**Microplate handling robot: product brief**

**Who and why**
- Laboratories that run their own sample-handling machines and pay for their own repairs.
- They need a small three-axis gantry robot with a gripper to carry microplates between racks and instruments.

**What it must do**
- Plates: ANSI/SLAS 1, gripped across the 85.5 mm width. Payload 0.5 kg.
- Travel: 400 mm across, 230 mm in depth, 360 mm lift. When raised, it must clear the racks below.
- Speed 500 mm/s on each axis. Return to a taught point within 0.25 mm.
- One plate every 20 s, 10 hours a day, 250 days a year.
- On an emergency stop the lift must not fall and the plate must not drop.

**Where it fits**
- Bay 750 mm wide and 550 mm deep, with 1,150 mm from deck to hood.
- Host frame: a rear beam, and an 8 mm front plate whose front face stands 445 mm ahead of the rear beam's face. These and the right-hand end post are drilled and trimmed to suit. Use any of them.
- Supply 24 V DC, 15 A (360 W). CAN bus on a D-sub 9. Two safety loops: stop button and door.
- Indoors, dry, light dust, no washdown.

**Ownership**
- One technician lifts it in: 12.5 kg at most.
- An axis motor is changed on site in 20 minutes with hand tools.
- The gripper comes off without disturbing the lift's settings.

**Business**
- 100 a year. Works cost at most €3,500.
- Built by a small machine and sheet-metal shop. Tooling budget €6,000 in all; one fitter assembles.

# The design

**What moves, and how hard**

I start with masses, because they set the drives. My estimates, still to be weighed: 1.2 kg for the lifting mast with its gripper, 2.5 kg for what carries it, 2.3 kg for the depth beam. With the plate, X moves 6.5 kg, Y 4.2 kg and Z 1.7 kg.

I limit acceleration to 3 m/s². X then needs 6.5 × 3 = 20 N plus friction, Y 13 N, and Z 1.7 × (9.8 + 3) = 22 N. A 448 mm move takes 0.448/0.5 + 0.5/3 = 1.06 s. A full pick and place with two such moves, four long lifts and two jaw strokes comes to about 8 s, well inside 20 s.

Ball screws would hold position better, but a 5 mm lead needs 6,000 rpm for 500 mm/s, and steep-lead screws cost more. I choose toothed belts, HTD 3M, 12 mm wide, on 25-tooth pulleys. That gives 75 mm a turn, or 400 rpm at full speed.

**Holding up the far end of Y**

A cantilevered Y beam would leave the front of the bay open. At full reach, though, the Z mast stands 372 mm from X's guide rods, so 4.2 kg makes 15 Nm. X's rods are 27 mm apart, so each would take about 570 N sideways through small track rollers. The host offers a front plate, so I use it. The outer end of Y rides on a size 9 miniature rail, on a 20 × 40 × 4 mm angle screwed to that plate. The Z carriage comes within 4 mm of the plate at full reach.

The rail lets Y run freely along X, so yaw stays with the X carriage: 4.2 kg × 3 m/s² × 0.37 m = 4.7 Nm, and less than 1 Nm more from the beam itself, on rollers 50 mm apart. Play there is multiplied about seven times at the plate.

The bar is bolted 84 mm nearer the drive end than where it hangs in the assembly. Its rail then covers all of X. The first and last rail screws stand on spacers, and their heads keep the runner from leaving the rail.

**A mast that rises**

A fixed column with a sliding gripper would stay down among the racks. I let the whole Z profile move and keep the motor on its carriage. The belt is clamped at both ends of the profile. Two smooth idlers lead it half round the pulley, which engages about 12 teeth. The price is headroom: from the gripper's lowest point to the cable at the raised top is 1,018 mm.

**One axis section, used three times**

The cost limit and one fitter argue for repetition. All three axes use the same 30 mm profile in 6063-T6, with two 4 mm hardened rods and four grooved rollers, two of them on eccentrics that set the preload. Recirculating guides on every axis would be stiffer but dearer; I buy only the one at the front. A 40 mm profile would be stiffer too, but the 12.5 kg limit decides for 30 mm.

X and Y share carriages, pulley blocks, belt clamps and shafts. Three extrusion dies, for the profile, the carriages' U section and the pulleys' toothed bar, should fit the €6,000. Moulds or casting tools would not. The pulleys are cut from toothed bar. Most of the rest is milled or turned, mainly from 6061-T6 and C45, or laser cut and bent. Tapped and countersunk holes in sheet parts are drilled afterwards.

**Drives**

X has a 60 W brushed DC motor with a 14:1 planetary gearhead, rated at 63 N against 20 N plus friction. Y has 40 W and 18:1, rated at 50 N against 13 N. Z has 60 W through a 15:1 worm, rated at 55 N against 22 N. Brushless motors would outlast these, but the cost aim decides for brushes, so a motor must come out easily. On X and Y the gearhead carries a ring that plugs into a flange and is held by two set screws. On Z, three long M3 screws hold the gear. A jaw coupling parts by itself each time.

Each pulley shaft runs in two 6902 bearings. The set is a push fit between circlips, so it comes out under a light push.

The worm may run backward under load, so the Z motor has a spring-applied brake. The hanging 1.7 kg asks only 17 N × 11.9 mm = 0.2 Nm at the pulley.

**Gripping a plate**

Two moving jaws would centre the plate but need a second slide. I use one fixed and one moving jaw. The opening between rubber pads runs from 89 mm to 74 mm, so an 85.5 mm plate has 3.5 mm of room in all. The moving jaw slides on two 6 mm rods, one of them cut as a rack. At 25 N, holding 0.5 kg needs a friction coefficient of 6.4/(2 × 25) = 0.13, which rubber should give.

The gripper hangs on three M4 screws and two dowels under the bottom block. It comes off with the Z belt still clamped.

**Power, stops and cables**

The control box sits on a bent steel bracket above X. Motors peak at 10.7 A; logic and brake add 1.75 A, so about 12.5 A of the 15 A. Two relays in series, one on each safety loop, cut the motors. The gripper is on the logic supply, so a stop leaves a closed grip energised.

Two cable chains serve X and Y. The gripper's 5 mm cable hangs in a loop of 39 mm radius behind Z, then runs down inside the profile. Felt wipers and bearing caps suit light dust; bellows would cost travel.

**Building it**

Rods go into the profiles, then rollers and carriages, blocks with their bearing sets, belts and motors. The Y beam is located on the X carriage by dowels, a pilot and a fence. The front rail and its bar come next. Z is built as a unit and dowelled to Y. Chain shelf and post, control box, chains and cables follow. The host's screws go into two M4 threads in the back of each X block, one M6 lug and four M5 holes in the bar.

**Check against the brief**

- Travel: met, 448, 256 and 410 mm against 400, 230 and 360, almost buffer to buffer. Raised, the jaws are the lowest part, 410 mm above their lowest point; the racks' height must be asked of the buyer.
- Payload and speed: met by calculation, on estimated masses; the rated forces leave 43, 37 and 33 N for friction.
- Cycle: met by calculation. Brush life at this duty is to be tested. A year is 450,000 plates, for which roller, belt and cable life has to be calculated.
- 0.25 mm return: to be tested. The encoders sit on the motors and don't see gearhead backlash; one degree at a pulley is 0.21 mm. The worst place is the mast fully down, where the jaws hang 526 mm below the middle of a carriage with a 66 mm roller base. This is the design's weakest point. Before release, backlash, belt stretch and roller play have to be added up there; above 0.25 mm, the gearheads need less backlash or the Z carriage a longer roller base.
- Plate width: met, 85.5 mm between pads that span 74 to 89 mm.
- Emergency stop: brake and held grip provided, to be tested. Holding the plate when the 24 V itself fails is missed: only friction in the jaw's gearhead then holds it. Before release the moving jaw needs a spring that holds a full plate with the power off, to be tested. Its force has to be worked out: enough for 0.5 kg while the brake stops the lift, yet little enough for the jaw's drive, rated at 25 N, to open against it over the whole stroke. So has its place between the jaw bar and the gripper's base. The model still lacks this spring.
- Bay, 750 × 550 × 1,150 mm: met. Width is about 680 mm, since the X chain's bend passes the idler end by some 60 mm; depth is about 455 mm and height 1,018 mm.
- Host frame: met, 445 mm face to face. The bar's countersunk screws centre themselves, so the host's holes must be drilled accurately parallel to X.
- Supply and signals: met, 12.5 A; CAN has its D-sub 9, and both safety loops run through the power plug.
- Light dust: wipers and bearing caps provided, to be tested.
- Mass: 11 kg with cables, an estimate to be weighed.
- Motor change in 20 minutes: to be timed. The Z brake comes off with its motor, so the mast must be propped first. A soft-jawed hand clamp on its profile, just above the Z carriage, does that at any height that leaves room for it; at the lowest, the mast stands on its buffers. The motor leads need plugs at the motor, which the model doesn't have yet.
- Gripper removal: met, three screws and one plug; the lift's belt, rollers and switches stay untouched.
- Cost and tooling: not costed. Quotes for parts and dies, and the fitter's hours, are needed before release. The shared axis parts, brushed motors, rollers on rods and lack of moulds serve both limits.

design.py (build123d, millimetres) builds the pieces and their assembly, and ends with product, the parts list, where each made piece names the folder of its shop programs. Its other words: bodies: what moves as one, the first standing still; joins: how the copies of a body hold; joints: a tree, each at 0 in the pose drawn; stops: copies that meet at the end of a range; loops: pins that close a linkage; couples: gears, screws, belts and cables; cables: drawn only; order: each copy with the way it comes from, and how far; show: about six seconds of the product at work; stands: false if it is held, hung or bolted down; mounted: what a wall, door or bench holds; part_of: the larger machine; yearly: how many are made in a year; spec: the ratings, loads, sizes and flows of such a product; drives: what moves each axis; tools: tool points with their payload. Part 1 of 4:

FILE: design.py
"""Three-axis belt gantry robot: X bolted to a host frame, Y on the X carriage and a support rail, Z with a moving profile, and a small gripper."""

import math
from collections import defaultdict, namedtuple

from build123d import *


# ---------------------------------------------------------------- layout
# x runs from the idler end of the X unit; y and z are measured from the X profile's centre line.
X_HEIGHT = 316  # above the jaws' lower edge
X_LENGTH, Y_LENGTH, Z_LENGTH = 536, 344, 520  # profiles
X_CARRIAGE_X = 258
BEAM_X, BEAM_Z, BEAM_ROOT_Y = 238, 85, -44  # centre line and inner end of the Y profile
Y_CARRIAGE_Y = -110
COLUMN_X, COLUMN_Y, Z_CARRIAGE_Z, COLUMN_FOOT_Z = 300, -145, -27, -255  # centre line and lower end of the Z profile
X_RANGE, Y_RANGE, Z_RANGE, JAW_RANGE = (-176, 272), (-234, 22), (-237, 173), (-5, 10)
BAR_SHIFT = 84  # bolted so much nearer the drive end, flush with the drive block, the rail bar leaves X its whole travel

# ---------------------------------------------------------------- axis module: along X, carriage and belt toward -Y, pulley axes along Z
PROFILE, PORT, PORT_D, PORT_DEPTH = 30, 11.5, 3.3, 14
HALF = PROFILE / 2
CAVITY_Y, CAVITY_W = (-12.5, 7.4), 16  # the belt returns in it
SLOT_MOUTH, SLOT_LIP, SLOT_W, SLOT_DEPTH = 5.2, 1.6, 8.6, 5.6
SIDE_SLOT_Y, SIDE_SLOT_MOUTH, SIDE_SLOT_W, SIDE_SLOT_DEPTH = 2.5, 4, 6.6, 4.2
ROD_D, ROD_Y, ROD_Z, ROD_LAND, ROD_RELIEF_W, ROD_GRIP = 4, -6.5, 13.5, 14.1, 8.4, 0.03
NUT_L, NUT_W, NUT_T, NUT_PITCH, NUT_TONGUE = 20, 8, 3.5, 11, (5, 1.4)

TEETH, BELT_PITCH, BELT_W, BELT_BACK, BELT_SQUEEZE, CLAMP_GROOVES = 25, 3, 12, 1.3, 0.2, 6  # HTD 3M belt, and the teeth that each clamp holds
PULLEY_R, PULLEY_W, GROOVE_W, GROOVE_DEPTH, TOOTH_TIP_R = 11.55, 14, 1.9, 1.2, 0.15
PULLEY_HUB_D, PULLEY_BORE, PULLEY_GRIP, SHAFT_D, SHAFT_GRIP = 18.5, 15.5, 0.035, 15, 0.01  # the journals are ground to k6, for bearings of C3 clearance
RIM_D, RIM_T, RIM_GRIP = 27, 1, 0.14  # a soft steel flange is forced onto each side, and keeps the belt on its pulley
PULLEY_TURN = 360 / (TEETH * BELT_PITCH)  # degrees a millimetre
BEARING_D, BEARING_W, BEARING_Z = 28, 7, 10.5  # 6902, a push fit in a J7 seat
SHAFT_END = BEARING_Z + BEARING_W
CLIP_T, CLIP_GROOVE_D, CLIP_GROOVE_W = 1.2, 29.4, 1.3  # DIN 472 28 x 1.2
CAP_D, CAP_H, CAP_GRIP, PILOT_H, PILOT_PLAY, RUBBER_GRIP = 30, 2, 1, 2, 0.02, 0.4
DOWEL_D, DOWEL_REACH, DOWEL_FIT = 3, 4, 0.02  # ISO 2338: pressed into one piece, a push fit in the other
BLOCK_L, BLOCK_Y, BLOCK_H = 38, (-25, 19), 42
BLOCK_TOP = BLOCK_H / 2
PULLEY_X, PULLEY_Y, BOLT_SQUARE = 21.5, -7.5, 25
BELT_IN, BELT_OUT = PULLEY_Y - PULLEY_R, PULLEY_Y - PULLEY_R - BELT_BACK  # faces of the outer run
BELT_SLOT_W, BELT_SLOT_L, BELT_SLOT_DEPTH, BELT_SLOT_OFF = 6, 18, 17, 11.7
BLOCK_FLOOR, BLOCK_SIDE_X, BLOCK_SIDE_Z = 3.2, 18, 7

CLAW_W, CLAW_H, CLAW_R, CLAW_GAP = 4, 5, 3.5, 0.5  # jaw coupling
HUB_Z, HUB_L, MOTOR_SHAFT_D, MOTOR_SHAFT_L, SHAFT_FLAT = SHAFT_END + CLAW_H + CLAW_GAP, 9, 6, 22, 2.5
FLANGE_W, FLANGE_T, FLANGE_H, FLANGE_BORE, NECK_D, SCALLOP_R = 35, 5, 12.5, 24, 34.6, 4.2
GEAR_RING_T, GEAR_RING_SPIGOT, LOCK_Z, LOCK_DEPTH = 5.5, 7.5, -3.8, 1.5  # the gearhead's ring plugs into the flange, and two set screws lock it
GEAR_D, GEAR_BOLT_R, GEAR_SPIGOT, GEAR_Z = 32, 13, 16, BLOCK_TOP + FLANGE_H + GEAR_RING_T  # planetary gearhead: 4 x M3 on a 26 mm circle
X_GEAR_L, RING_L, MOTOR_D, MOTOR_L = 31, 5, 35, 71
Y_GEAR_L, Y_MOTOR_D, Y_MOTOR_L = 25, 30, 46
ENCODER_W, ENCODER_TAIL, ENCODER_H = 30, 26, 18

CARRIAGE_W, CARRIAGE_L, Z_CARRIAGE_L = 70, 72, 88
FACE_Y, LEG_Y, CHANNEL_Y, CHANNEL_W = -28, 2.5, -15.6, 31
BELT_WAY_Y, BELT_WAY_W = -21, 15
ROLLER_D, ROLLER_BORE, ROLLER_W, ROLLER_RIM, ROLLER_Z, ROLLER_INSET = 16, 5, 8, 7, 22.5, 11  # LFR 50/5-4
ROLLER_SEAT_Y, CHAMBER_W, CHAMBER_Z = ROD_Y - ROLLER_W / 2, 8.3, 31
ROLLER_TURN = math.degrees(1 / (ROLLER_Z - ROD_Z - ROD_D / 2))
ECCENTRIC, BUSH_HEAD_D, BUSH_HEAD_H, BUSH_FLOOR, BUSH_L, BUSH_PLAY, BUSH_SLOT = 0.4, 9, 5, 2, 7.8, 0.02, (1.9, 0.8)
MOUNT_X, MOUNT_Z, MOUNT_DOWEL_X, TOP_HOLES_X, SHELF_HOLES_X, TOP_HOLES_Y = 12, 22, 6, (-6, 2), (12, 21), -14
WINDOW_X, WINDOW_W, LEDGE_W, LEDGE_Y = (8, 30), 26.4, 32, -25  # the belt anchors slide in these
ANCHOR_L, ANCHOR_X, ANCHOR_SCREW_Z, ANCHOR_PLAY, TENSION_Y = 19, 18.5, 9.5, 0.4, -24.4
CLAMP_T, ANCHOR_WAY_W = 3.3, 12.6
WIPER_T, WIPER_INSET, WIPER_SCREWS, WIPER_GAP = 5, 0.3, ((-14, 30.5), (-22.5, 20)), 0.5  # only the felts touch the rods
CHANNEL_R = 1.6
FELT_W, FELT_T, FELT_Z = 11, 3, (14.3, 21)
BUFFER_D, BUFFER_H, BUFFER_STEM, BUFFER_AT, BUFFER_POCKET = (7, 5.5), 5, 3, (-20.5, 12.2), (8, 2.2)  # a pair at each end of a carriage takes 2 J

# ---------------------------------------------------------------- Z drive, in the frame of the Z carriage
FRAME_Y, HOUSING_Y, Z_PULLEY_Y = -46, -89, -72.5
HOUSING_BOLT, HOUSING_DOWEL_X = (38, 14), 31
IDLER_D, IDLER_W, IDLER_BEARING, IDLER_GRIP, IDLER_PIN_L, IDLER_PIN_GRIP = 24, 14, (5, 16, 5), 0.015, 40, 0.02  # 625
IDLER_X, IDLER_Y = PULLEY_R + BELT_BACK + IDLER_D / 2, BELT_OUT - IDLER_D / 2
IDLER_WAY_W, IDLER_WAY_X, LOOP_WAY, LOOP_WAY_Y = 16, (9, 38.5), (31, 17), -68  # the ways clear the belt's teeth, which point outward on the idlers
HOUSING_HOLE_Y, FOOT_SCREWS_Y, FOOT_SCREWS_Z, FOOT_DOWELS_Y = -53, (-52, -64), 6.5, (-49.5, -66.5)
WORM_CENTRES, WORM_Y, WORM_H, WORM_W, WORM_SPIGOT, GEAR_FLANGE_T, BRAKE_L = 23, (-113, -53), 37, 36, 22, 9, 8.5
WORM_Z = BLOCK_TOP + GEAR_FLANGE_T
WORM_SCREWS = ((-14, -108), (14, -108), (0, -56.5))
END_T, END_W, END_HOLE_Y, GROMMET_D = 14, 34, 1, 8
PLATE_T, PLATE_L, PLATE_SIDES, PLATE_SCREWS_Z, END_WAY_W = 3, 17, (-21, 15), 9.5, 14
END_FRONT, LIP_Y = BELT_OUT + BELT_SQUEEZE, -HALF - 0.1  # behind the clamp plate a lip of the end block reaches over the profile
LIP_X, PLATE_MIDDLE = END_T - PLATE_L, END_T - PLATE_L / 2
GROOVES_X = LIP_X + (CLAMP_GROOVES * BELT_PITCH + BELT_PITCH - GROOVE_W) / 2  # a whole land lies before the first groove
SLIDER_W, SLIDER_PLAY, LUG_X, LUG_Y, TAKE_UP, POCKET_R = 12, 0.1, (0.5, 5.5), -8.5, 3.5, 2.2  # the Z belt's tensioner
TOOL_SCREWS, TOOL_DOWELS = ((-PORT, 0), (PORT, 0), (END_HOLE_Y, 12)), ((-7, -11), (-7, 11))  # the tool flange under the bottom block

# ---------------------------------------------------------------- brackets, rail, switches
BRACKET_X, BRACKET_Y, BRACKET_BOTTOM, BRACKET_W = (-34, 26), (-41, -5), -28, 38
BRACKET_T, BRACKET_WEB, BRACKET_SEAT_T, BRACKET_R = 8, 3, 12, 2.5
BEAM_SEAT_Z, PILOT_FLAT, FENCE_W = BEAM_Z - BLOCK_TOP, 4.5, 6
ADAPTER_Y, ADAPTER_T, ADAPTER_Z, ADAPTER_SCREW_Z, ADAPTER_DOWEL = (-127, -88), 8, (26, 115), 34, (16, 4.5)
FOOT_X, FOOT_Y, FOOT_T, FOOT_H = 230, -160, 8, 31
GUSSET_Y, GUSSET_TOE, GUSSET_TOP, GUSSET_R = -133, 23, 14, 10.5
HOST_LUG_BOTTOM, HOST_LUG_HOLE = -47, (0, -39)
GUARD_X, GUARD_FRONT, GUARD_W, GUARD_H, GUARD_T = (-17.5, 49.5), -20.5, 40, 35, 4  # stock angle
GUARD_NOTCH = (19, 5.5)  # lets the top of Z pass at the outer end of Y
RAIL_W, RAIL_H, RAIL_L, RAIL_PITCH, RAIL_HOLES, RAIL_START = 9, 6.5, 520, 20, 26, 2  # miniature rail, size 9
RUNNER_X, RUNNER_L, RUNNER_BODY, RUNNER_W, RUNNER_H, RUNNER_HOLES = 278, 29, 19, 20, 10, (10, 15)
BAR_X, BAR_Y, BAR_Z, BAR_L, BAR_W, BAR_H, BAR_T, BAR_FRONT = -22, -414.5, 43, 552, 20, 40, 4, -15.5  # the nearest stock angle
BAR_TAPER, BAR_HOLES_X, BAR_HOLES_Z, BAR_STOP_X = (60, 11), (121, 146, 505, 530), -13, 546
RAIL_SINK, RAIL_STOP = 3.5, 2  # the rail's first and last screw stand on spacers, so that their heads stop the runner
SWITCH_D, SWITCH_L, SWITCH_NECK, SWITCH_NUT, SWITCH_GAP = 6.5, 30, (7.5, 4), (9, 12), 0.8
COLLAR_W, COLLAR_H, COLLAR_R, SLIT_W, PINCH_AT, PINCH_Z = 9, 7, 2.5, 0.8, 6, 4.5
HOLDER_W, HOLDER_T, HOLDER_OFF, HOLDER_SCREWS, HOLDER_TAIL = 7, 2.5, 8, (19, 27), 4
SIDE_HOLDER_OFF, SIDE_HOLDER_T, SIDE_HOLDER_H, SIDE_HOLDER_NOSE, SIDE_HOLDER_NECK, SIDE_HOLDER_SCREWS = 11, 3, 14, 9.5, -2, (10, 17)
Z_SWITCH_AT, Y_SWITCH_AT, HOME_SWITCH_Y, END_SWITCH_X, SIDE_STANDOUT = (58, -19), (221, -143), -7, 540, 6
VANE_LEAD, VANE_TOP, VANE_Y = 22, 49.5, (-2, 13)
X_FLAG_X, X_FLAG_TOP, X_FLAG_TAB, X_FLAG_TIP, X_FLAG_REACH = 66, 37.5, (-25, -15), (-30, -23), -9
Y_FLAG_Y, Y_FLAG_TOP, Y_FLAG_W, Y_FLAG_T = -376.5, 116, 11, 4

# ---------------------------------------------------------------- sheet metal, box and chains
HEAVY, THICK, THIN, SKIN = 3, 2, 1.5, 1  # inner bend radius: one thickness
SHELF_Z, SHELF_FRONT, GALLOWS_X, GALLOWS_TIP, GALLOWS_NUTS = 292, -30, (533, 566), 272, (470, 545)
GALLOWS_FOOT, GALLOWS_GUSSET = 452, 75
BOX_X, BOX_Y, BOX_H, BOX_SLIT_Y, BOX_EXIT_Y = (310, 524), (-27, 17), 136, -10, -18
BOX_SCREWS_X, BOX_SCREWS_Y, SOCKET_Y, POWER_Z, BUS_Z = (335, 505), -7, -10, 383, 334
BOARD_T, SERVO_BOARD, HEAD_BOARD, JUNCTION_BOARD = 1.6, (184, 112), (26, 65), (40, 30)
SERVO_HOLES = [(x, y) for x in (-87, 0, 87) for y in (-51, 0, 51) if x or y]
HEAD_STEP, HEAD_HOLES, JUNCTION_HOLES = (11, 4), [(9, -2.5), (9, 8.5)], [(-16, -10.5), (16, -10.5)]
SERVO_PLUGS = {"J1": (72, 23), "J2": (72, -26), "J3": (-70, -24), "J4": (-70, 40), "J5": (-70, 24), "J6": (-70, -8), "J7": (-70, -40), "J8": (-70, 8)}
HEAT_PAD_AT, HEAT_PAD = (-48, 11), (20, 86, 8)  # behind the three H-bridges, squeezed to the gap under the board
BOX_CABLES = {"J3": 5.5, "J4": 5.5, "J5": 5.5, "J6": 4, "J7": 4, "J8": 5.5}
JUNCTION_PLUGS = {"J1": (0, -10), "J2": (12, 10), "J3": (0, 10), "J4": (-12, 10), "J5": (0, -2)}
HEAD_PLUGS, SIDE_PLUGS = {"J1": (-4.5, 28), "J2": (-5, 19)}, {"J1": (-15, 3), "J2": (15, -1), "J3": (6, 10)}
POST_X, POST_TOP, POST_BOTTOM, POST_Y, POST_ARM_Y = BEAM_X - BLOCK_Y[1], 196, 72, (-38, -13), -110
POST_KNEE, POST_TAB, POST_TAB_L, POST_EAR = 148, (92, 118), 15, (24, 14, 18)
TRAY_Z, TRAY_X, TRAY_FRONT_Y, TRAY_BACK_Y = BEAM_Z + CARRIAGE_W / 2 + THICK, (223, 330), (-131, -117), -78
WALL_X, WALL_STEP_X, WALL_TOPS = (244, 310), (279, 288), (170, 190)
# The cable to the top of Z hangs in a loop behind the profile, between a grip in the shelf and a clip that is screwed to the profile. It rolls at 7.5 diameters
LOOP_D, LOOP_CLIP_Z, LOOP_UP, LOOP_TURN_Z = 5, 215, (322, -75), -5
STRAP_T, STRAP_W, STRAP_REACH = 1, 9.5, 6  # P-clips; the screw's distance from the cable's side
LINK_PITCH, LINK_H, LINK_W, LINK_CHEEK, LINK_PIN, LINK_BAR, LINK_PLAY = 20, 19, 28, 1.9, 5, 1.5, 0.2
TIE_W, TIE_T, TIE_D, COLUMN_TIES = 3.6, 1.1, 13, ((551.5, 240), (551.5, 160))
MOUNT_W, MOUNT_H, MOUNT_EYE = 8, 4, (1.5, 3.1)
LINK_SWING, END_FOOT, END_L, END_SCREWS = (-4, 38), 12.5, 25, (12, 20)
X_CHAIN_Y, X_CHAIN_ENDS, X_CHAIN_BEND = -61, (272, 215), (5, 9, 15, 22, 26, 27, 27, 24, 17, 8)
Y_CHAIN_X, Y_CHAIN_BEND = BEAM_X - TOP_HOLES_Y, (10, 22, 31, 33, 33, 31, 20)
Y_CHAIN_ENDS = (-110, Y_CARRIAGE_Y + TOP_HOLES_X[0] - END_SCREWS[0])

# ---------------------------------------------------------------- gripper, from the underside of the lower end block
HEAD_X, HEAD_Y, HEAD_T, DECK_T = (-49, 17), (-17, 50), 24, 5
SLIDEWAY_Y, RIB_X, RIB_R = 20, (-26, -17), 6.5  # under the deck, a block for the jaw's rods and a rib for the sensor
PINION_AT, PINION_MODULE, PINION_TEETH, PINION_Z = (-38.5, 37), 0.5, 20, (-20, -14)  # rack and pinion
PINION_R = PINION_MODULE * PINION_TEETH / 2
PINION_STEM, PINION_TOP, PINION_TIP, PINION_POCKET = 9, 24.5, (4, -23.5), (11.6, 20.5)
SLIDE_D, SLIDE_PLAY, SLIDE_L, SLIDE_BORE, SLIDE_Z, RACK_PITCH_LINE, RACK_GAPS = 6, 0.07, 55, 48, -17, 2, 17
STUB_D, STUB_GRIP, JAW_STOP_X, JAW_FLAT, JAW_PAD = 4.5, 0.03, -36, 1.4, (1, 3)
RACK_Y, GUIDE_Y = PINION_AT[1] + PINION_R + RACK_PITCH_LINE, 26
JAW_BAR_X, JAW_BAR_Y, JAW_BAR_Z = (-69, -61), (20, 54), (-21, -10)
JAW_SCREWS_Y, FIXED_JAW_SCREWS_Y, JAW_SCREWS_Z, JAW_WASHER = (33, 49), (24.5, 45.5), -13, (6, 1)
JAW_Y, JAW_BOTTOM, JAW_ROOF, JAW_WINDOW_TOP = (1, 69), -47, 8, -25
FINGERS_Y, FINGER_W, FINGER_SLIT = (4.5, 21.5, 48.5, 65.5), 7, 2
TOWER_D, TOWER_H, TOWER_BORE, TOWER_ROOF, TOWER_FOOT, TOWER_SCREWS = 19, 30, 14.5, 2.5, ((-10, 17.5), 4), (13.5, 5.5)
GRIP_D, GRIP_GEAR_L, GRIP_MOTOR_L, GRIP_SHAFT, GRIP_FLAT, GRIP_BOLT_R, GRIP_PILOT = 16, 16, 24, (3, 22), 1.25, 5, 6
STAND_X, STAND_Y, STAND_H, STAND_SCREWS_Y, HEAD_BOARD_CENTRE, HEAD_SPACER_L = (5, 17), (23.5, 40), 28, (29, 35.5), (44, 15.5), 8
CHEEK_X, CHEEK_NOSE, CHEEK_SHOULDER, CHEEK_CAP, CHEEK_NOTCH, CHEEK_SCREWS_Z = (-26, 24), 12, (-14, 18.5), (4, 40), (10, 12), (13, 21)
EYE_AT, EYE_D, EYE_L, EYE_NOSE, EYE_STUD = (-2, -16), 16, 22, (7, 8), 6
SHIELD_X, SHIELD_Y, SHIELD_NOSE, SHIELD_TAB, SHIELD_DROP, SHIELD_SCREW = -25, (-11, 20), -7, (5.5, 15), -16, (-30, 3)
SIDE_BOARD_X, SIDE_BOARD_Z, SPACER_L = -27, -7, 5
LEAD_D, LEAD_BRACKET_X, LEAD_BRACKET_Y, LEAD_BRACKET_BOTTOM, LEAD_CLIP_AT = 2, (-14, 12), (-19.5, -6), -20, (4, -14.5)

# ---------------------------------------------------------------- holes
XP, XM, YP, YM, ZP, ZM = (1, 0, 0), (-1, 0, 0), (0, 1, 0), (0, -1, 0), (0, 0, 1), (0, 0, -1)
PITCH = {2: 0.4, 2.5: 0.45, 3: 0.5, 4: 0.7, 5: 0.8, 6: 1}
CLEARANCE = {2: 2.4, 3: 3.4, 4: 4.5, 5: 5.5}
COUNTERBORE = {3: 6, 4: 7.5, 5: 9.5}
CLINCH_HOLE = {3: 4.2, 4: 5.4}
POINT, LEAD_IN, EDGE = 0.3, 0.4, 0.5  # a drill's point for each mm of diameter; chamfer at a seat's mouth; corner radius of blocks
LOW, HIGH = (Align.CENTER, Align.CENTER, Align.MIN), (Align.CENTER, Align.CENTER, Align.MAX)
BOTH = (-1, 1)

Holes = namedtuple("Holes", "kind way spots d depth through", defaults=[False])  # way: out of the face; kind: drill, flat, sink, tap, ream, bore


def tapped(way, spots, size, depth, through=False):
    return [Holes("tap", way, spots, size, depth, through)]


def clear(way, spots, size, depth):
    return [Holes("drill", way, spots, CLEARANCE[size], depth, True)]


def counterbored(way, spots, size, depth, recess):
    return clear(way, spots, size, depth) + [Holes("flat", way, spots, COUNTERBORE[size], recess)]


def countersunk(way, spots, size, depth):
    return clear(way, spots, size, depth) + [Holes("sink", way, spots, round(2.24 * size, 2), 1.12 * size)]


def dowelled(way, spots, tight=False, through=0):
    """Reamed seats of dowel pins: blind, or through a piece of that thickness."""
    depth = through or DOWEL_REACH + (0 if tight else 0.5)
    return [Holes("ream", way, spots, DOWEL_D + (-DOWEL_FIT if tight else DOWEL_FIT), depth, bool(through))]


def pilot(holes):
    """Diameter and depth of the drilling under a tapped or reamed hole."""
    if holes.kind == "tap":
        return round(holes.d - PITCH[holes.d], 2), holes.depth + 2 * PITCH[holes.d]
    return round(holes.d - 0.2, 1), holes.depth + 1


def cut(table):
    """Sinks a table of holes into the part that is being built."""
    for holes in table:
        radius = holes.d / 2
        with Locations(*[Plane(spot, z_dir=holes.way) for spot in holes.spots]):
            if holes.kind == "sink":
                Cone(0, radius, radius, align=HIGH, mode=Mode.SUBTRACT)
                continue
            Cylinder(radius, holes.depth, align=HIGH, mode=Mode.SUBTRACT)
            if holes.kind in ("ream", "bore"):
                Cone(radius, radius + LEAD_IN, LEAD_IN, align=HIGH, mode=Mode.SUBTRACT)
            if not holes.through and holes.kind in ("drill", "tap", "ream"):
                d, depth = (holes.d, holes.depth) if holes.kind == "drill" else pilot(holes)
                Cylinder(d / 2, depth, align=HIGH, mode=Mode.SUBTRACT)
                with Locations((0, 0, -depth)):
                    Cone(0, d / 2, POINT * d, align=HIGH, mode=Mode.SUBTRACT)


def span(first, second, radius=0, mode=Mode.ADD):
    """A rectangle between two pairs of limits in the sketch that is being drawn."""
    with Locations((sum(first) / 2, sum(second) / 2)):
        size = abs(first[1] - first[0]), abs(second[1] - second[0])
        RectangleRounded(*size, radius, mode=mode) if radius else Rectangle(*size, mode=mode)


def about(width, centre=0):
    return centre - width / 2, centre + width / 2


def rod(d, low, high, mode=Mode.ADD):
    """A cylinder on the Z axis of the part that is being built."""
    with Locations((0, 0, low)):
        Cylinder(d / 2, high - low, align=LOW, mode=mode)


def bolt_square(x, y, z):
    return [(x + i * BOLT_SQUARE / 2, y + k * BOLT_SQUARE / 2, z) for i in BOTH for k in BOTH]


def across_y(y):
    """A plane at y on which a sketch's first coordinate is x and its second z; its normal is -Y."""
    return Plane.XZ.offset(-y)


# ================================================================ axis module
def profile_section():
    with BuildSketch() as section:
        RectangleRounded(PROFILE, PROFILE, 1)
        span(CAVITY_Y, about(CAVITY_W), 1.5, Mode.SUBTRACT)
        span((HALF - SLOT_LIP, HALF), about(SLOT_MOUTH), mode=Mode.SUBTRACT)
        span((HALF - SLOT_DEPTH, HALF - SLOT_LIP), about(SLOT_W), 0.4, Mode.SUBTRACT)
        for side in BOTH:
            span(about(SIDE_SLOT_MOUTH, SIDE_SLOT_Y), (side * (HALF - SLOT_LIP), side * HALF), mode=Mode.SUBTRACT)
            span(about(SIDE_SLOT_W, SIDE_SLOT_Y), (side * (HALF - SIDE_SLOT_DEPTH), side * (HALF - SLOT_LIP)), 0.4, Mode.SUBTRACT)
            span(about(ROD_RELIEF_W, ROD_Y), (side * ROD_LAND, side * HALF), mode=Mode.SUBTRACT)
            with Locations((ROD_Y, side * ROD_Z)):
                Circle((ROD_D - ROD_GRIP) / 2, mode=Mode.SUBTRACT)
        with GridLocations(2 * PORT, 2 * PORT, 2, 2):
            Circle(PORT_D / 2, mode=Mode.SUBTRACT)
    return section.sketch


def port_holes(length):
    return [Holes("tap", way, [(x, i * PORT, k * PORT) for i in BOTH for k in BOTH], 4, PORT_DEPTH, True) for x, way in ((0, XM), (length, XP))]


def make_profile(length):
    with BuildPart() as profile:
        extrude(Plane.YZ * profile_section(), length)
        cut(port_holes(length))
    return profile.part


def make_guide_rod(length):
    with BuildPart() as guide:
        with BuildSketch(Plane.YZ):
            Circle(ROD_D / 2)
        extrude(amount=length)
    return guide.part


def seat_holes(x, y):
    """The bore for two bearings, and the motor's bolt square on both faces."""
    return [Holes("bore", ZP, [(x, y, BLOCK_TOP)], BEARING_D, BLOCK_H, True), Holes("sink", ZM, [(x, y, -BLOCK_TOP)], BEARING_D + 2 * LEAD_IN, LEAD_IN),
            *tapped(ZP, bolt_square(x, y, BLOCK_TOP), 4, 7), *tapped(ZM, bolt_square(x, y, -BLOCK_TOP), 4, 7)]


def clip_grooves(x, y):
    with Locations((x, y, 0)):
        rod(CLIP_GROOVE_D, SHAFT_END, SHAFT_END + CLIP_GROOVE_W, Mode.SUBTRACT)
        rod(CLIP_GROOVE_D, -SHAFT_END - CLIP_GROOVE_W, -SHAFT_END, Mode.SUBTRACT)


BLOCK_LONG_SCREWS = [(BLOCK_L, PORT, k * PORT) for k in BOTH]
BLOCK_DEEP_SCREWS = [(BLOCK_L, -PORT, k * PORT) for k in BOTH]
BLOCK_SIDE_SCREWS = [(BLOCK_SIDE_X, BLOCK_Y[1], k * BLOCK_SIDE_Z) for k in BOTH]
BLOCK_HOLES = [*counterbored(XP, BLOCK_LONG_SCREWS, 4, BLOCK_L, 4), *counterbored(XP, BLOCK_DEEP_SCREWS, 4, BLOCK_L, BLOCK_L - BLOCK_FLOOR),
               *tapped(YP, BLOCK_SIDE_SCREWS, 4, 7.5), *seat_holes(PULLEY_X, PULLEY_Y)]


def make_pulley_block(holes=BLOCK_HOLES):
    with BuildPart() as block:
        with BuildSketch():
            span((0, BLOCK_L), BLOCK_Y, EDGE)
        extrude(amount=BLOCK_TOP, both=True)
        with BuildSketch(Plane.YZ):
            with Locations(*[(PULLEY_Y + k * BELT_SLOT_OFF, 0) for k in BOTH]):
                SlotOverall(BELT_SLOT_L, BELT_SLOT_W, rotation=90)
        extrude(amount=BELT_SLOT_DEPTH, mode=Mode.SUBTRACT)
        if holes:
            cut(holes)
            clip_grooves(PULLEY_X, PULLEY_Y)
    return block.part


def pulley_section():
    with BuildSketch() as section:
        Circle(PULLEY_R)
        with PolarLocations(PULLEY_R - GROOVE_DEPTH + GROOVE_W, TEETH):
            SlotOverall(2 * GROOVE_W, GROOVE_W, mode=Mode.SUBTRACT)
        fillet(section.vertices().group_by(lambda corner: round(Vector(corner).length, 2))[-1], TOOTH_TIP_R)
    return section.sketch


def make_pulley():
    with BuildPart() as pulley:
        extrude(pulley_section(), PULLEY_W / 2, both=True)
        rod(PULLEY_HUB_D, 0, BEARING_Z)
        cut([Holes("bore", ZM, [(0, 0, -PULLEY_W / 2)], PULLEY_BORE, PULLEY_W / 2 + BEARING_Z, True)])
    return pulley.part


PULLEY_SEAT_END = BEARING_Z - 0.5


def make_return_shaft():
    """The pulley is pressed on to the collar; one bearing stops on the collar, the other on the pulley's hub."""
    with BuildPart() as shaft:
        rod(SHAFT_D + SHAFT_GRIP, -SHAFT_END, SHAFT_END)
        chamfer(shaft.edges().filter_by(GeomType.CIRCLE), LEAD_IN)
        rod(PULLEY_BORE + PULLEY_GRIP, -PULLEY_W / 2, PULLEY_SEAT_END)
        rod(PULLEY_HUB_D, -BEARING_Z, -PULLEY_W / 2)
    return shaft.part


def claws(angle, d=SHAFT_D):
    with BuildSketch() as pair:
        Circle(d / 2)
        Rectangle(2 * SHAFT_D, CLAW_W, rotation=angle, mode=Mode.INTERSECT)
        Rectangle(2 * CLAW_R, SHAFT_D, rotation=angle, mode=Mode.SUBTRACT)
    return pair.sketch


def make_drive_shaft():
    with BuildPart() as shaft:
        add(make_return_shaft())
        extrude(Pos(Z=SHAFT_END) * claws(0, SHAFT_D + SHAFT_GRIP - 2 * LEAD_IN), CLAW_H)
    return shaft.part


HUB_SCREW = [Holes("tap", XP, [(SHAFT_D / 2, 0, HUB_L / 3)], 3, 5, True)]


def make_coupling_hub(holes=HUB_SCREW):
    with BuildPart() as hub:
        rod(SHAFT_D, 0, HUB_L)
        extrude(claws(90), -CLAW_H)
        cut([Holes("ream", ZP, [(0, 0, HUB_L)], MOTOR_SHAFT_D, HUB_L, True), *holes])
    return hub.part


GEAR_SCREWS = [(i * GEAR_BOLT_R / math.sqrt(2), k * GEAR_BOLT_R / math.sqrt(2)) for i in BOTH for k in BOTH]
GEAR_SCREW_Z, LOCK_WAYS = 3, (XP, YM)


def lock_spot(way, radius, z=LOCK_Z):
    return [(way[0] * radius, way[1] * radius, z)]


FLANGE_HOLES = [Holes("bore", ZP, [(0, 0, FLANGE_H)], FLANGE_BORE, FLANGE_H + PILOT_H, True), *clear(ZP, bolt_square(0, 0, FLANGE_T), 4, FLANGE_T),
                *[Holes("tap", way, lock_spot(way, NECK_D / 2, FLANGE_H + LOCK_Z), 4, (NECK_D - FLANGE_BORE) / 2 + 0.5, True) for way in LOCK_WAYS]]
GEAR_RING_HOLES = [Holes("ream", ZM, [(0, 0, -GEAR_RING_SPIGOT)], GEAR_SPIGOT, GEAR_RING_SPIGOT + GEAR_RING_T, True),
                   Holes("sink", ZP, [(0, 0, GEAR_RING_T)], GEAR_SPIGOT + 2 * LEAD_IN, LEAD_IN),
                   *counterbored(ZM, [(*spot, -GEAR_RING_SPIGOT) for spot in GEAR_SCREWS], 3, GEAR_RING_SPIGOT + GEAR_RING_T, GEAR_RING_SPIGOT + GEAR_SCREW_Z),
                   *[Holes("flat", way, lock_spot(way, FLANGE_BORE / 2), 4.1, LOCK_DEPTH) for way in LOCK_WAYS]]


def make_motor_flange(holes=FLANGE_HOLES):
    with BuildPart() as flange:
        with BuildSketch():
            RectangleRounded(FLANGE_W, FLANGE_W, 1)
        extrude(amount=FLANGE_T)
        with BuildSketch(Plane.XY.offset(FLANGE_T)):
            Circle(NECK_D / 2)
            with GridLocations(BOLT_SQUARE, BOLT_SQUARE, 2, 2):
                Circle(SCALLOP_R, mode=Mode.SUBTRACT)
        extrude(amount=FLANGE_H - FLANGE_T)
        rod(BEARING_D - PILOT_PLAY, -PILOT_H, 0)
        cut(holes)
    return flange.part


def make_gearhead_ring(holes=GEAR_RING_HOLES):
    with BuildPart() as ring:
        rod(FLANGE_BORE - PILOT_PLAY, -GEAR_RING_SPIGOT, 0)
        chamfer(ring.edges().filter_by(GeomType.CIRCLE).sort_by(Axis.Z)[0], LEAD_IN)
        rod(NECK_D, 0, GEAR_RING_T)
        cut(holes)
    return ring.part


def straddle(inset=0.0):
    """The U that straddles the profile and the belt."""
    with BuildSketch() as section:
        span((FACE_Y + inset, LEG_Y - inset), about(CARRIAGE_W - 2 * inset), 1)
        span((CHANNEL_Y, HALF), about(CHANNEL_W), CHANNEL_R, Mode.SUBTRACT)
        span((BELT_WAY_Y, 0), about(BELT_WAY_W), CHANNEL_R, Mode.SUBTRACT)
    return section.sketch


def carriage_section():
    with BuildSketch() as section:
        add(straddle())
        span((ROLLER_SEAT_Y, ROLLER_SEAT_Y + CHAMBER_W), about(2 * CHAMBER_Z), 0.8, Mode.SUBTRACT)
    return section.sketch


def roller_spots(length, side, y, shift=0.0):
    return [(k * (length / 2 - ROLLER_INSET) + shift, y, side * ROLLER_Z) for k in BOTH]


def wiper_spots(x):
    return [(x, y, k * z) for y, z in WIPER_SCREWS for k in BOTH]


def running_holes(length):
    """Two fixed rollers above, two eccentric ones below, and the wiper plates."""
    lip = LEG_Y - ROLLER_SEAT_Y - CHAMBER_W
    return [Holes("drill", YP, roller_spots(length, 1, LEG_Y), 9, lip, True), Holes("ream", YP, roller_spots(length, -1, LEG_Y, ECCENTRIC), BUSH_HEAD_D, lip, True),
            *tapped(YP, roller_spots(length, 1, ROLLER_SEAT_Y), 5, 9.5), *tapped(YP, roller_spots(length, -1, ROLLER_SEAT_Y, ECCENTRIC), 3, 11),
            *tapped(XP, wiper_spots(length / 2), 3, 7), *tapped(XM, wiper_spots(-length / 2), 3, 7)]


MOUNT_SPOTS = [(i * MOUNT_X, FACE_Y, k * MOUNT_Z) for i in BOTH for k in BOTH]
MOUNT_DOWELS = [(MOUNT_DOWEL_X, FACE_Y, k * MOUNT_Z) for k in BOTH]
TOP_SPOTS, SHELF_SPOTS = ([(x, TOP_HOLES_Y, CARRIAGE_W / 2) for x in row] for row in (TOP_HOLES_X, SHELF_HOLES_X))
CARRIAGE_HOLES = [*running_holes(CARRIAGE_L), *tapped(YM, MOUNT_SPOTS, 5, 13.5), *dowelled(YM, MOUNT_DOWELS), *tapped(ZP, TOP_SPOTS + SHELF_SPOTS, 3, 7),
                  *[Holes("tap", (k, 0, 0), [(k * CARRIAGE_L / 2, TENSION_Y, 0)], 3, CARRIAGE_L / 2 - WINDOW_X[1], True) for k in BOTH]]


def make_carriage(holes=CARRIAGE_HOLES):
    with BuildPart() as carriage:
        extrude(Plane.YZ * carriage_section(), CARRIAGE_L / 2, both=True)
        for width, floor in ((LEDGE_W, LEDGE_Y), (WINDOW_W, CHANNEL_Y)):
            with BuildSketch(across_y(floor)):
                for k in BOTH:
                    span([k * x for x in WINDOW_X], about(width), 2.2)
            extrude(amount=floor - FACE_Y, mode=Mode.SUBTRACT)
        cut(holes)
    return carriage.part


def housing_bolts(y):
    return [(i * HOUSING_BOLT[0], y, k * HOUSING_BOLT[1]) for i in BOTH for k in BOTH]


def housing_dowels(y):
    return [(k * HOUSING_DOWEL_X, y, HOUSING_BOLT[1]) for k in BOTH]


Z_HOLDER_SPOTS = [(k * (Z_SWITCH_AT[0] - s), FACE_Y, Z_SWITCH_AT[1] - HOLDER_OFF) for k in BOTH for s in HOLDER_SCREWS]
Z_CARRIAGE_HOLES = [*running_holes(Z_CARRIAGE_L), *tapped(YM, housing_bolts(FACE_Y), 4, 9.1), *dowelled(YM, housing_dowels(FACE_Y)), *tapped(YM, Z_HOLDER_SPOTS, 3, 7)]


def make_z_carriage(holes=Z_CARRIAGE_HOLES):
    with BuildPart() as carriage:
        extrude(Plane.YZ * carriage_section(), Z_CARRIAGE_L / 2, both=True)
        with BuildSketch(across_y(CHANNEL_Y)):
            for k in BOTH:
                span([k * x for x in IDLER_WAY_X], about(IDLER_WAY_W), 3.2)
        extrude(amount=CHANNEL_Y - FACE_Y, mode=Mode.SUBTRACT)
        cut(holes)
    return carriage.part


BUSH_HOLES = [Holes("drill", ZP, [(0, 0, BUSH_HEAD_H)], 3.1, BUSH_HEAD_H + BUSH_L, True), Holes("flat", ZP, [(0, 0, BUSH_HEAD_H)], COUNTERBORE[3], BUSH_HEAD_H - BUSH_FLOOR)]


def make_eccentric_bush():
    """Its head is a journal in the carriage's outer lip and carries the roller's load; the screw locks the setting."""
    with BuildPart() as bush:
        rod(BUSH_HEAD_D - BUSH_PLAY, 0, BUSH_HEAD_H)
        with Locations((-ECCENTRIC, 0)):
            rod(ROLLER_BORE - BUSH_PLAY, -BUSH_L, 0)
        with Locations((0, 0, BUSH_HEAD_H)):  # for the forked key that sets the preload
            Box(BUSH_SLOT[0], BUSH_HEAD_D, BUSH_SLOT[1], align=HIGH, mode=Mode.SUBTRACT)
        cut(BUSH_HOLES)
    return bush.part


def buffer_spots(x):
    return [(x, BUFFER_AT[0], k * BUFFER_AT[1]) for k in BOTH]


WIPER_HOLES = [*clear(XM, [*wiper_spots(0), (0, TENSION_Y, 0)], 3, WIPER_T), Holes("drill", XM, buffer_spots(0), BUFFER_STEM, WIPER_T, True),
               Holes("flat", XP, wiper_spots(WIPER_T), COUNTERBORE[3], 3), Holes("flat", XP, buffer_spots(WIPER_T), *BUFFER_POCKET)]


def felt_seat():
    with BuildSketch() as seat:
        span(about(FELT_W, ROD_Y), about(2 * FELT_Z[1]), 1.7)
    return Plane.YZ * seat.sketch


def make_wiper_plate(holes=WIPER_HOLES):
    with BuildPart() as plate:
        with BuildSketch(Plane.YZ):
            add(straddle(WIPER_INSET))
            with Locations(*[(ROD_Y, k * ROD_Z) for k in BOTH]):
                Circle(ROD_D / 2 + WIPER_GAP, mode=Mode.SUBTRACT)
        extrude(amount=WIPER_T)
        extrude(felt_seat(), FELT_T, mode=Mode.SUBTRACT)
        cut(holes)
    return plate.part


def anchor_spots(y):
    return [(0, y, k * ANCHOR_SCREW_Z) for k in BOTH]


ANCHOR_TOP = FACE_Y + 0.1
ANCHOR_HOLES = counterbored(YM, anchor_spots(ANCHOR_TOP), 3, BELT_IN - ANCHOR_TOP, 4)
CLAMP_HOLES = tapped(YM, anchor_spots(BELT_IN), 3, CLAMP_T, True)


def belt_channel(width):
    """A little shallower than the belt's back, so that a clamp's screws squeeze the belt before they draw metal onto metal."""
    with BuildSketch() as channel:
        Rectangle(2 * PLATE_L, width)
    return across_y(BELT_IN) * channel.sketch


def make_belt_anchor(holes=ANCHOR_HOLES):
    with BuildPart() as anchor:
        for width, floor in ((LEDGE_W, LEDGE_Y), (WINDOW_W, BELT_IN)):
            with BuildSketch(across_y(floor)):
                RectangleRounded(ANCHOR_L, width - ANCHOR_PLAY, 2.2)
            extrude(amount=floor - ANCHOR_TOP)
        if holes:
            extrude(belt_channel(ANCHOR_WAY_W), BELT_BACK - BELT_SQUEEZE, mode=Mode.SUBTRACT)
            cut(holes)
    return anchor.part


def tooth_grooves(x):
    """The teeth of a belt's end lie in these."""
    with BuildSketch() as grooves:
        with Locations((x, 0)), GridLocations(BELT_PITCH, 1, CLAMP_GROOVES, 1):
            SlotCenterToCenter(BELT_W, GROOVE_W, rotation=90)
    return across_y(BELT_IN) * grooves.sketch


def make_belt_clamp(holes=CLAMP_HOLES):
    with BuildPart() as clamp:
        with BuildSketch(across_y(BELT_IN)):
            RectangleRounded(ANCHOR_L, WINDOW_W - ANCHOR_PLAY, 2.2)
        extrude(amount=-CLAMP_T)
        extrude(tooth_grooves(0), -GROOVE_DEPTH, mode=Mode.SUBTRACT)
        cut(holes)
    return clamp.part


# ================================================================ Z drive and Z ends
IDLER_SPOTS = [(k * IDLER_X, IDLER_Y, BLOCK_TOP) for k in BOTH]
IDLER_FRAME_HOLES = [*clear(YM, housing_bolts(FRAME_Y), 4, FACE_Y - FRAME_Y), *dowelled(YM, housing_dowels(FRAME_Y), True, FACE_Y - FRAME_Y),
                     Holes("ream", ZP, IDLER_SPOTS, IDLER_BEARING[0] - IDLER_PIN_GRIP, BLOCK_H, True)]


def make_idler_frame(holes=IDLER_FRAME_HOLES):
    with BuildPart() as frame:
        with BuildSketch(across_y(FACE_Y)):
            RectangleRounded(Z_CARRIAGE_L, BLOCK_H, EDGE)
            RectangleRounded(2 * IDLER_WAY_X[1], IDLER_WAY_W, 3.2, mode=Mode.SUBTRACT)
        extrude(amount=FACE_Y - FRAME_Y)
        cut(holes)
    return frame.part


FOOT_SPOTS = [(Z_CARRIAGE_L / 2, y, k * FOOT_SCREWS_Z) for y in FOOT_SCREWS_Y for k in BOTH]
FOOT_PINS = [(Z_CARRIAGE_L / 2, y, 0) for y in FOOT_DOWELS_Y]
HOUSING_HOLES = [*counterbored(YM, housing_bolts(HOUSING_Y), 4, FRAME_Y - HOUSING_Y, 4), *tapped(XP, FOOT_SPOTS, 4, 9.5), *seat_holes(0, Z_PULLEY_Y),
                 *dowelled(YP, housing_dowels(FRAME_Y)), *dowelled(XP, FOOT_PINS), Holes("drill", ZM, [(k * IDLER_X, HOUSING_HOLE_Y, -BLOCK_TOP) for k in BOTH], 8, 12)]


def make_z_housing(holes=HOUSING_HOLES):
    with BuildPart() as housing:
        with BuildSketch(across_y(FRAME_Y)):
            RectangleRounded(Z_CARRIAGE_L, BLOCK_H, EDGE)
        extrude(amount=FRAME_Y - HOUSING_Y)
        with BuildSketch(across_y(FRAME_Y)):
            RectangleRounded(*LOOP_WAY, 3.2)
        extrude(amount=FRAME_Y - LOOP_WAY_Y, mode=Mode.SUBTRACT)
        if holes:
            cut(holes)
            clip_grooves(0, Z_PULLEY_Y)
    return housing.part


IDLER_WEB = (13, IDLER_W - 2 * IDLER_BEARING[2])


def make_idler():
    with BuildPart() as idler:
        Cylinder(IDLER_D / 2, IDLER_W)
        Cylinder(IDLER_WEB[0] / 2, IDLER_W, mode=Mode.SUBTRACT)
        cut([Holes("bore", (0, 0, k), [(0, 0, k * IDLER_W / 2)], IDLER_BEARING[1] - IDLER_GRIP, IDLER_BEARING[2]) for k in BOTH])
    return idler.part


GEAR_FLANGE_HOLES = [Holes("bore", ZM, [(0, Z_PULLEY_Y, -PILOT_H)], WORM_SPIGOT, GEAR_FLANGE_T + PILOT_H, True),
                     Holes("sink", ZP, [(0, Z_PULLEY_Y, GEAR_FLANGE_T)], WORM_SPIGOT + 2 * LEAD_IN, LEAD_IN),
                     *countersunk(ZP, bolt_square(0, Z_PULLEY_Y, GEAR_FLANGE_T), 4, GEAR_FLANGE_T),
                     *tapped(ZP, [(*spot, GEAR_FLANGE_T) for spot in WORM_SCREWS], 3, GEAR_FLANGE_T, True)]


def make_gear_flange(holes=GEAR_FLANGE_HOLES):
    with BuildPart() as flange:
        with BuildSketch():
            span(about(WORM_H), WORM_Y, 1)
        extrude(amount=GEAR_FLANGE_T)
        with Locations((0, Z_PULLEY_Y, 0)):
            rod(BEARING_D - PILOT_PLAY, -PILOT_H, 0)
        cut(holes)
    return flange.part


END_BOLTS = [(END_T, PORT, k * PORT) for k in BOTH]
END_CLAMP_SPOTS = [(PLATE_MIDDLE, END_FRONT, k * PLATE_SCREWS_Z) for k in BOTH]
END_HOLES = [*counterbored(XP, END_BOLTS, 4, END_T, 4), *tapped(YM, END_CLAMP_SPOTS, 3, 8.3)]
CABLE_IN, CABLE_OUT = (END_T, END_HOLE_Y, 0), (END_T / 2, END_HOLE_Y, -END_W / 2)
DRAW_SCREW, POCKET_X = [(END_T, -PORT, 0)], LUG_X[1] + TAKE_UP
TOP_BLOCK_HOLES = [*END_HOLES, *counterbored(XP, DRAW_SCREW, 3, END_T - POCKET_X, 3), Holes("drill", XP, [CABLE_IN], GROMMET_D, END_T, True)]

BOTTOM_BLOCK_HOLES = [*END_HOLES, *tapped(XP, [(END_T, *spot) for spot in TOOL_SCREWS], 4, END_T, True), *dowelled(XP, [(END_T, *spot) for spot in TOOL_DOWELS]),
                      Holes("drill", XP, [CABLE_IN], 12, END_T, True), Holes("drill", ZM, [CABLE_OUT], GROMMET_D, END_W / 2, True)]
SLIDER_HOLE = tapped(XP, [(LUG_X[1], -PORT, 0)], 3, LUG_X[1] - LUG_X[0], True)


def make_end_block():
    """The buffers strike the end of its lip and the edge of the clamp plate, which lie in one plane."""
    with BuildPart() as block:
        with BuildSketch(Plane.YZ):
            span((END_FRONT, END_W / 2), about(END_W))
        extrude(amount=END_T)
        with BuildSketch(Plane.YZ):
            span((END_FRONT, LIP_Y), about(END_W))
        extrude(amount=LIP_X)
    return block.part


def lug_pocket():
    with BuildSketch() as pocket:
        span((BELT_IN, LUG_Y + POCKET_R), about(SLIDER_W + SLIDER_PLAY), POCKET_R)
    return Plane.YZ.offset(LIP_X) * pocket.sketch


def make_top_block():
    with BuildPart() as block:
        add(make_end_block())
        with BuildSketch():
            span((LIP_X, END_T), (END_FRONT, LIP_Y))
        extrude(amount=(SLIDER_W + SLIDER_PLAY) / 2, both=True, mode=Mode.SUBTRACT)
        extrude(lug_pocket(), POCKET_X - LIP_X, mode=Mode.SUBTRACT)
        cut(TOP_BLOCK_HOLES)
    return block.part


def make_belt_tensioner(holes=SLIDER_HOLE):
    """Slides in the top block's channel. A screw draws it up by its lug; the clamp plate then squeezes the belt onto it and locks it."""
    with BuildPart() as slider:
        with BuildSketch():
            span((LIP_X, END_T), (BELT_IN, LIP_Y))
            span(LUG_X, (LIP_Y, LUG_Y))
        extrude(amount=SLIDER_W / 2, both=True)
        extrude(tooth_grooves(GROOVES_X), -GROOVE_DEPTH, mode=Mode.SUBTRACT)
        cut(holes)
    return slider.part


def make_bottom_block(holes=BOTTOM_BLOCK_HOLES):
    with BuildPart() as block:
        add(make_end_block())
        extrude(tooth_grooves(GROOVES_X), -GROOVE_DEPTH, mode=Mode.SUBTRACT)
        if holes:
            extrude(belt_channel(END_WAY_W), BELT_BACK, mode=Mode.SUBTRACT)
            cut(holes)
    return block.part


# ================================================================ links between the axes
BEAM_PULLEY = (BEAM_X - PULLEY_Y - X_CARRIAGE_X, BEAM_ROOT_Y + PULLEY_X)  # as seen from the X carriage
BRACKET_UNDER = BEAM_SEAT_Z - BRACKET_SEAT_T
BRACKET_BOLTS = [(x, y, z) for x, y, z in bolt_square(*BEAM_PULLEY, BRACKET_UNDER) if y > FACE_Y or x < -BRACKET_W / 2]
BRACKET_MOUNT = [(x, FACE_Y - BRACKET_T, z) for x, _, z in MOUNT_SPOTS]
SIDE_SCREWS_Z = (COLLAR_H + SIDE_HOLDER_H) / 2
HOME_HOLDER_Z = BRACKET_UNDER + 4 - SIDE_SCREWS_Z
HOME_HOLDER_SPOTS = [(BRACKET_X[0], HOME_SWITCH_Y - s, HOME_HOLDER_Z + SIDE_SCREWS_Z) for s in SIDE_HOLDER_SCREWS]
BRACKET_HOLES = [*countersunk(YM, BRACKET_MOUNT, 5, BRACKET_T), *clear(ZP, [(x, y, BEAM_SEAT_Z) for x, y, _ in BRACKET_BOLTS], 4, BRACKET_SEAT_T),
                 *dowelled(YP, MOUNT_DOWELS, True), *tapped(XM, HOME_HOLDER_SPOTS, 3, 6.5)]
FENCE_X = PULLEY_Y - BLOCK_Y[0] + PILOT_PLAY  # from the pilot's centre


def bracket_outline(top=BEAM_SEAT_Z):
    left, right = BRACKET_X
    with BuildSketch() as outline:
        Polygon((-BRACKET_W / 2, BRACKET_BOTTOM), (BRACKET_W / 2, BRACKET_BOTTOM), (right, BRACKET_UNDER), (right, top), (left, top), (left, BRACKET_UNDER), align=None)
    return across_y(FACE_Y) * outline.sketch


def bracket_relief():
    """Thins the bracket's left side to a web, which lets a screw through to the seat."""
    with BuildSketch() as relief:
        span((BRACKET_X[0] - 2 * BRACKET_R, -BRACKET_W / 2), (BRACKET_BOTTOM - 2 * BRACKET_R, BRACKET_UNDER), BRACKET_R)
    return across_y(FACE_Y - BRACKET_WEB) * relief.sketch


def make_beam_bracket(holes=BRACKET_HOLES):
    """The pilot centres the drive block of Y, and the fence beside it sets the beam square to X"""
    with BuildPart() as bracket:
        extrude(bracket_outline(), BRACKET_T)
        extrude(bracket_relief(), BRACKET_T, mode=Mode.SUBTRACT)
        with BuildSketch(Plane.XY.offset(BRACKET_UNDER)):
            span(BRACKET_X, BRACKET_Y)
        extrude(amount=BRACKET_SEAT_T)
        with BuildSketch(Plane((*BEAM_PULLEY, BEAM_SEAT_Z))):
            Circle((BEARING_D - PILOT_PLAY) / 2)
            span((PILOT_FLAT, BEARING_D), about(BEARING_D), mode=Mode.SUBTRACT)
            span((FENCE_X, FENCE_X + FENCE_W), about(BEARING_D))
        extrude(amount=PILOT_H)
        cut(holes)
    return bracket.part


GUARD_AT = (BEAM_X - PULLEY_Y, BEAM_ROOT_Y - Y_LENGTH - PULLEY_X, BEAM_SEAT_Z)
GUARD_PAD = BEAM_SEAT_Z - GUARD_T - BAR_Z - RUNNER_H
RUNNER_AT = (RUNNER_X - GUARD_AT[0], BAR_Y - GUARD_AT[1])
RUNNER_SPOTS = [(RUNNER_AT[0] + i * RUNNER_HOLES[0] / 2, RUNNER_AT[1] + k * RUNNER_HOLES[1] / 2, 0) for i in BOTH for k in BOTH]
GUARD_HOLES = [*clear(ZM, [(x, y, -GUARD_T) for x, y, _ in RUNNER_SPOTS], 3, GUARD_T), *clear(ZM, bolt_square(0, 0, -GUARD_T), 4, GUARD_T)]
PAD_HOLES = clear(ZP, [(x - RUNNER_AT[0], y - RUNNER_AT[1], GUARD_PAD) for x, y, _ in RUNNER_SPOTS], 3, GUARD_PAD)


def guard_notch():
    with BuildSketch() as notch:
        span((GUARD_NOTCH[0], GUARD_X[1] + 5), (GUARD_NOTCH[1], GUARD_FRONT + GUARD_W + 5), 4.5)
    return notch.sketch


def make_guard_bracket(holes=GUARD_HOLES):
    with BuildPart() as guard:
        with BuildSketch(Plane.YZ.offset(GUARD_X[0])):
            span((GUARD_FRONT, GUARD_FRONT + GUARD_W), (-GUARD_T, 0))
            span((GUARD_FRONT, GUARD_FRONT + GUARD_T), (-GUARD_T, GUARD_H - GUARD_T))
        extrude(amount=GUARD_X[1] - GUARD_X[0])
        extrude(guard_notch(), -GUARD_T, mode=Mode.SUBTRACT)
        cut(holes)
    return guard.part


def make_runner_pad(holes=PAD_HOLES):
    with BuildPart() as pad:
        with BuildSketch():
            RectangleRounded(RUNNER_BODY, RUNNER_W + 1, 1)
        extrude(amount=GUARD_PAD)
        cut(holes)
    return pad.part


RAIL_SPOTS = [(RAIL_START + RAIL_PITCH * (i + 0.5), 0, 0) for i in range(RAIL_HOLES)]
BAR_HOLES = [*tapped(ZP, [*RAIL_SPOTS, (BAR_STOP_X, 0, 0)], 3, BAR_T, True), *countersunk(YM, [(x, BAR_FRONT, BAR_HOLES_Z) for x in BAR_HOLES_X], 5, BAR_T)]


def make_rail_bar(holes=BAR_HOLES):
    with BuildPart() as bar:
        with BuildSketch(Plane.YZ):
            span((BAR_FRONT, BAR_FRONT + BAR_W), (-BAR_T, 0))
            span((BAR_FRONT, BAR_FRONT + BAR_T), (-BAR_H, 0))
        extrude(amount=BAR_L)
        with BuildSketch(across_y(BAR_FRONT)):
            Polygon((0, -BAR_H), (BAR_TAPER[0], -BAR_H), (0, -BAR_TAPER[1]), align=None)
        extrude(amount=-BAR_T, mode=Mode.SUBTRACT)
        cut(holes)
    return bar.part


# The adapter plate and its foot are measured from where the face of the Y carriage meets the top of the Z housing.
ADAPTER_AT = (BEAM_X - FACE_Y, COLUMN_Y, Z_CARRIAGE_Z + Z_CARRIAGE_L / 2)
ADAPTER_SIDES = [y - COLUMN_Y for y in ADAPTER_Y]
ADAPTER_UPPER = [(ADAPTER_T, Y_CARRIAGE_Y + x - COLUMN_Y, BEAM_Z + z - ADAPTER_AT[2]) for x, _, z in MOUNT_SPOTS]
ADAPTER_LOWER = [(ADAPTER_T, sum(ADAPTER_SIDES) / 2 + k * MOUNT_X, ADAPTER_SCREW_Z - ADAPTER_AT[2]) for k in BOTH]
ADAPTER_UPPER_PINS = [(ADAPTER_T, Y_CARRIAGE_Y + x - COLUMN_Y, BEAM_Z + z - ADAPTER_AT[2]) for x, _, z in MOUNT_DOWELS]
ADAPTER_LOWER_PINS = [(ADAPTER_T, sum(ADAPTER_SIDES) / 2 + k * ADAPTER_DOWEL[0], ADAPTER_SCREW_Z + k * ADAPTER_DOWEL[1] - ADAPTER_AT[2]) for k in BOTH]
ADAPTER_HOLES = [*clear(XP, ADAPTER_UPPER + ADAPTER_LOWER, 5, ADAPTER_T), *dowelled(XP, ADAPTER_UPPER_PINS + ADAPTER_LOWER_PINS, True, ADAPTER_T)]
FOOT_BOLTS, FOOT_DOWELS = ([(COLUMN_X + y - ADAPTER_AT[0], z, 0) for _, y, z in spots] for spots in (FOOT_SPOTS, FOOT_PINS))
FOOT_HOLES = [*clear(ZM, FOOT_BOLTS, 4, FOOT_T), *tapped(XP, [(0, y, z) for _, y, z in ADAPTER_LOWER], 5, 13.5),
              *dowelled(ZM, FOOT_DOWELS, True, FOOT_T), *dowelled(XP, [(0, y, z) for _, y, z in ADAPTER_LOWER_PINS])]


def make_adapter_plate(holes=ADAPTER_HOLES):
    with BuildPart() as plate:
        with BuildSketch(Plane.YZ):
            span(ADAPTER_SIDES, [z - ADAPTER_AT[2] for z in ADAPTER_Z], 2)
        extrude(amount=ADAPTER_T)
        cut(holes)
    return plate.part


def make_adapter_foot(holes=FOOT_HOLES):
    toe = FOOT_X - ADAPTER_AT[0]
    with BuildPart() as foot:
        with BuildSketch(across_y(ADAPTER_SIDES[1])) as gusset:
            Polygon((toe, 0), (0, 0), (0, FOOT_H), (-GUSSET_TOP, FOOT_H), (-GUSSET_TOE, FOOT_T), (toe, FOOT_T), align=None)
            fillet(gusset.vertices().sort_by_distance((-GUSSET_TOE, FOOT_T, 0))[0], GUSSET_R)
        extrude(amount=ADAPTER_Y[1] - GUSSET_Y)
        with BuildSketch():
            span((toe, 0), (FOOT_Y - COLUMN_Y, ADAPTER_SIDES[1]))
        extrude(amount=FOOT_T)
        cut(holes)
    return foot.part


# A switch stands along Z at its holder's origin, in a slit collar that an M2 screw draws shut.
def holder_holes(way, screws, t, pinch_way, pinch):
    """The fixing screws' holes come first, and the pinch screw's last."""
    return [*clear(way, screws, 3, t), Holes("ream", ZP, [(0, 0, COLLAR_H)], SWITCH_D, COLLAR_H, True),
            *clear(pinch_way, [pinch], 2, COLLAR_W / 2), *tapped(pinch_way, [pinch], 2, COLLAR_W, True)]


HOLDER_HOLES = {side: holder_holes(ZP, [(x, side * HOLDER_OFF, HOLDER_T) for x in HOLDER_SCREWS], HOLDER_T, XM, (-COLLAR_W / 2, side * PINCH_AT, PINCH_Z)) for side in BOTH}
SIDE_HOLDER_HOLES = holder_holes(YM, [(x, SIDE_HOLDER_OFF - SIDE_HOLDER_T, SIDE_SCREWS_Z) for x in SIDE_HOLDER_SCREWS], SIDE_HOLDER_T, YM, (-PINCH_AT, -COLLAR_W / 2, COLLAR_H / 2))


def make_switch_holder(side, bored=True):
    """A thin foot that lies flat, stepped to that side of the collar."""
    collar = about(COLLAR_W), (-side * COLLAR_W / 2, side * (HOLDER_OFF + HOLDER_W / 2))
    with BuildPart() as holder:
        with BuildSketch() as plan:
            span(*collar)
            span((0, HOLDER_SCREWS[1] + HOLDER_TAIL), about(HOLDER_W, side * HOLDER_OFF))
            fillet(plan.vertices().sort_by_distance((COLLAR_W / 2, side * (HOLDER_OFF - HOLDER_W / 2), 0))[0], COLLAR_R)
        extrude(amount=HOLDER_T)
        with BuildSketch():
            span(*collar)
        extrude(amount=COLLAR_H)
        if bored:
            cut(HOLDER_HOLES[side])
            with BuildSketch():
                span(about(SLIT_W), (0, collar[1][1]))
            extrude(amount=COLLAR_H, mode=Mode.SUBTRACT)
    return holder.part


def make_side_switch_holder(bored=True):
    """A thin foot that stands upright, on a neck behind the collar."""
    half, foot = COLLAR_W / 2, ((SIDE_HOLDER_NECK, SIDE_HOLDER_SCREWS[1] + HOLDER_TAIL), (SIDE_HOLDER_OFF - SIDE_HOLDER_T, SIDE_HOLDER_OFF))
    with BuildPart() as holder:
        with BuildSketch() as plan:
            span((-SIDE_HOLDER_NOSE, half), about(COLLAR_W))
            span((SIDE_HOLDER_NECK, half), (0, SIDE_HOLDER_OFF))
            span(*foot)
            fillet([plan.vertices().sort_by_distance(corner)[0] for corner in ((SIDE_HOLDER_NECK, half, 0), (half, foot[1][0], 0))], COLLAR_R)
        extrude(amount=COLLAR_H)
        with BuildSketch():
            span(*foot)
        extrude(amount=SIDE_HOLDER_H)
        if bored:
            cut(SIDE_HOLDER_HOLES)
            with BuildSketch():
                span((-SIDE_HOLDER_NOSE, 0), about(SLIT_W))
            extrude(amount=COLLAR_H, mode=Mode.SUBTRACT)
    return holder.part
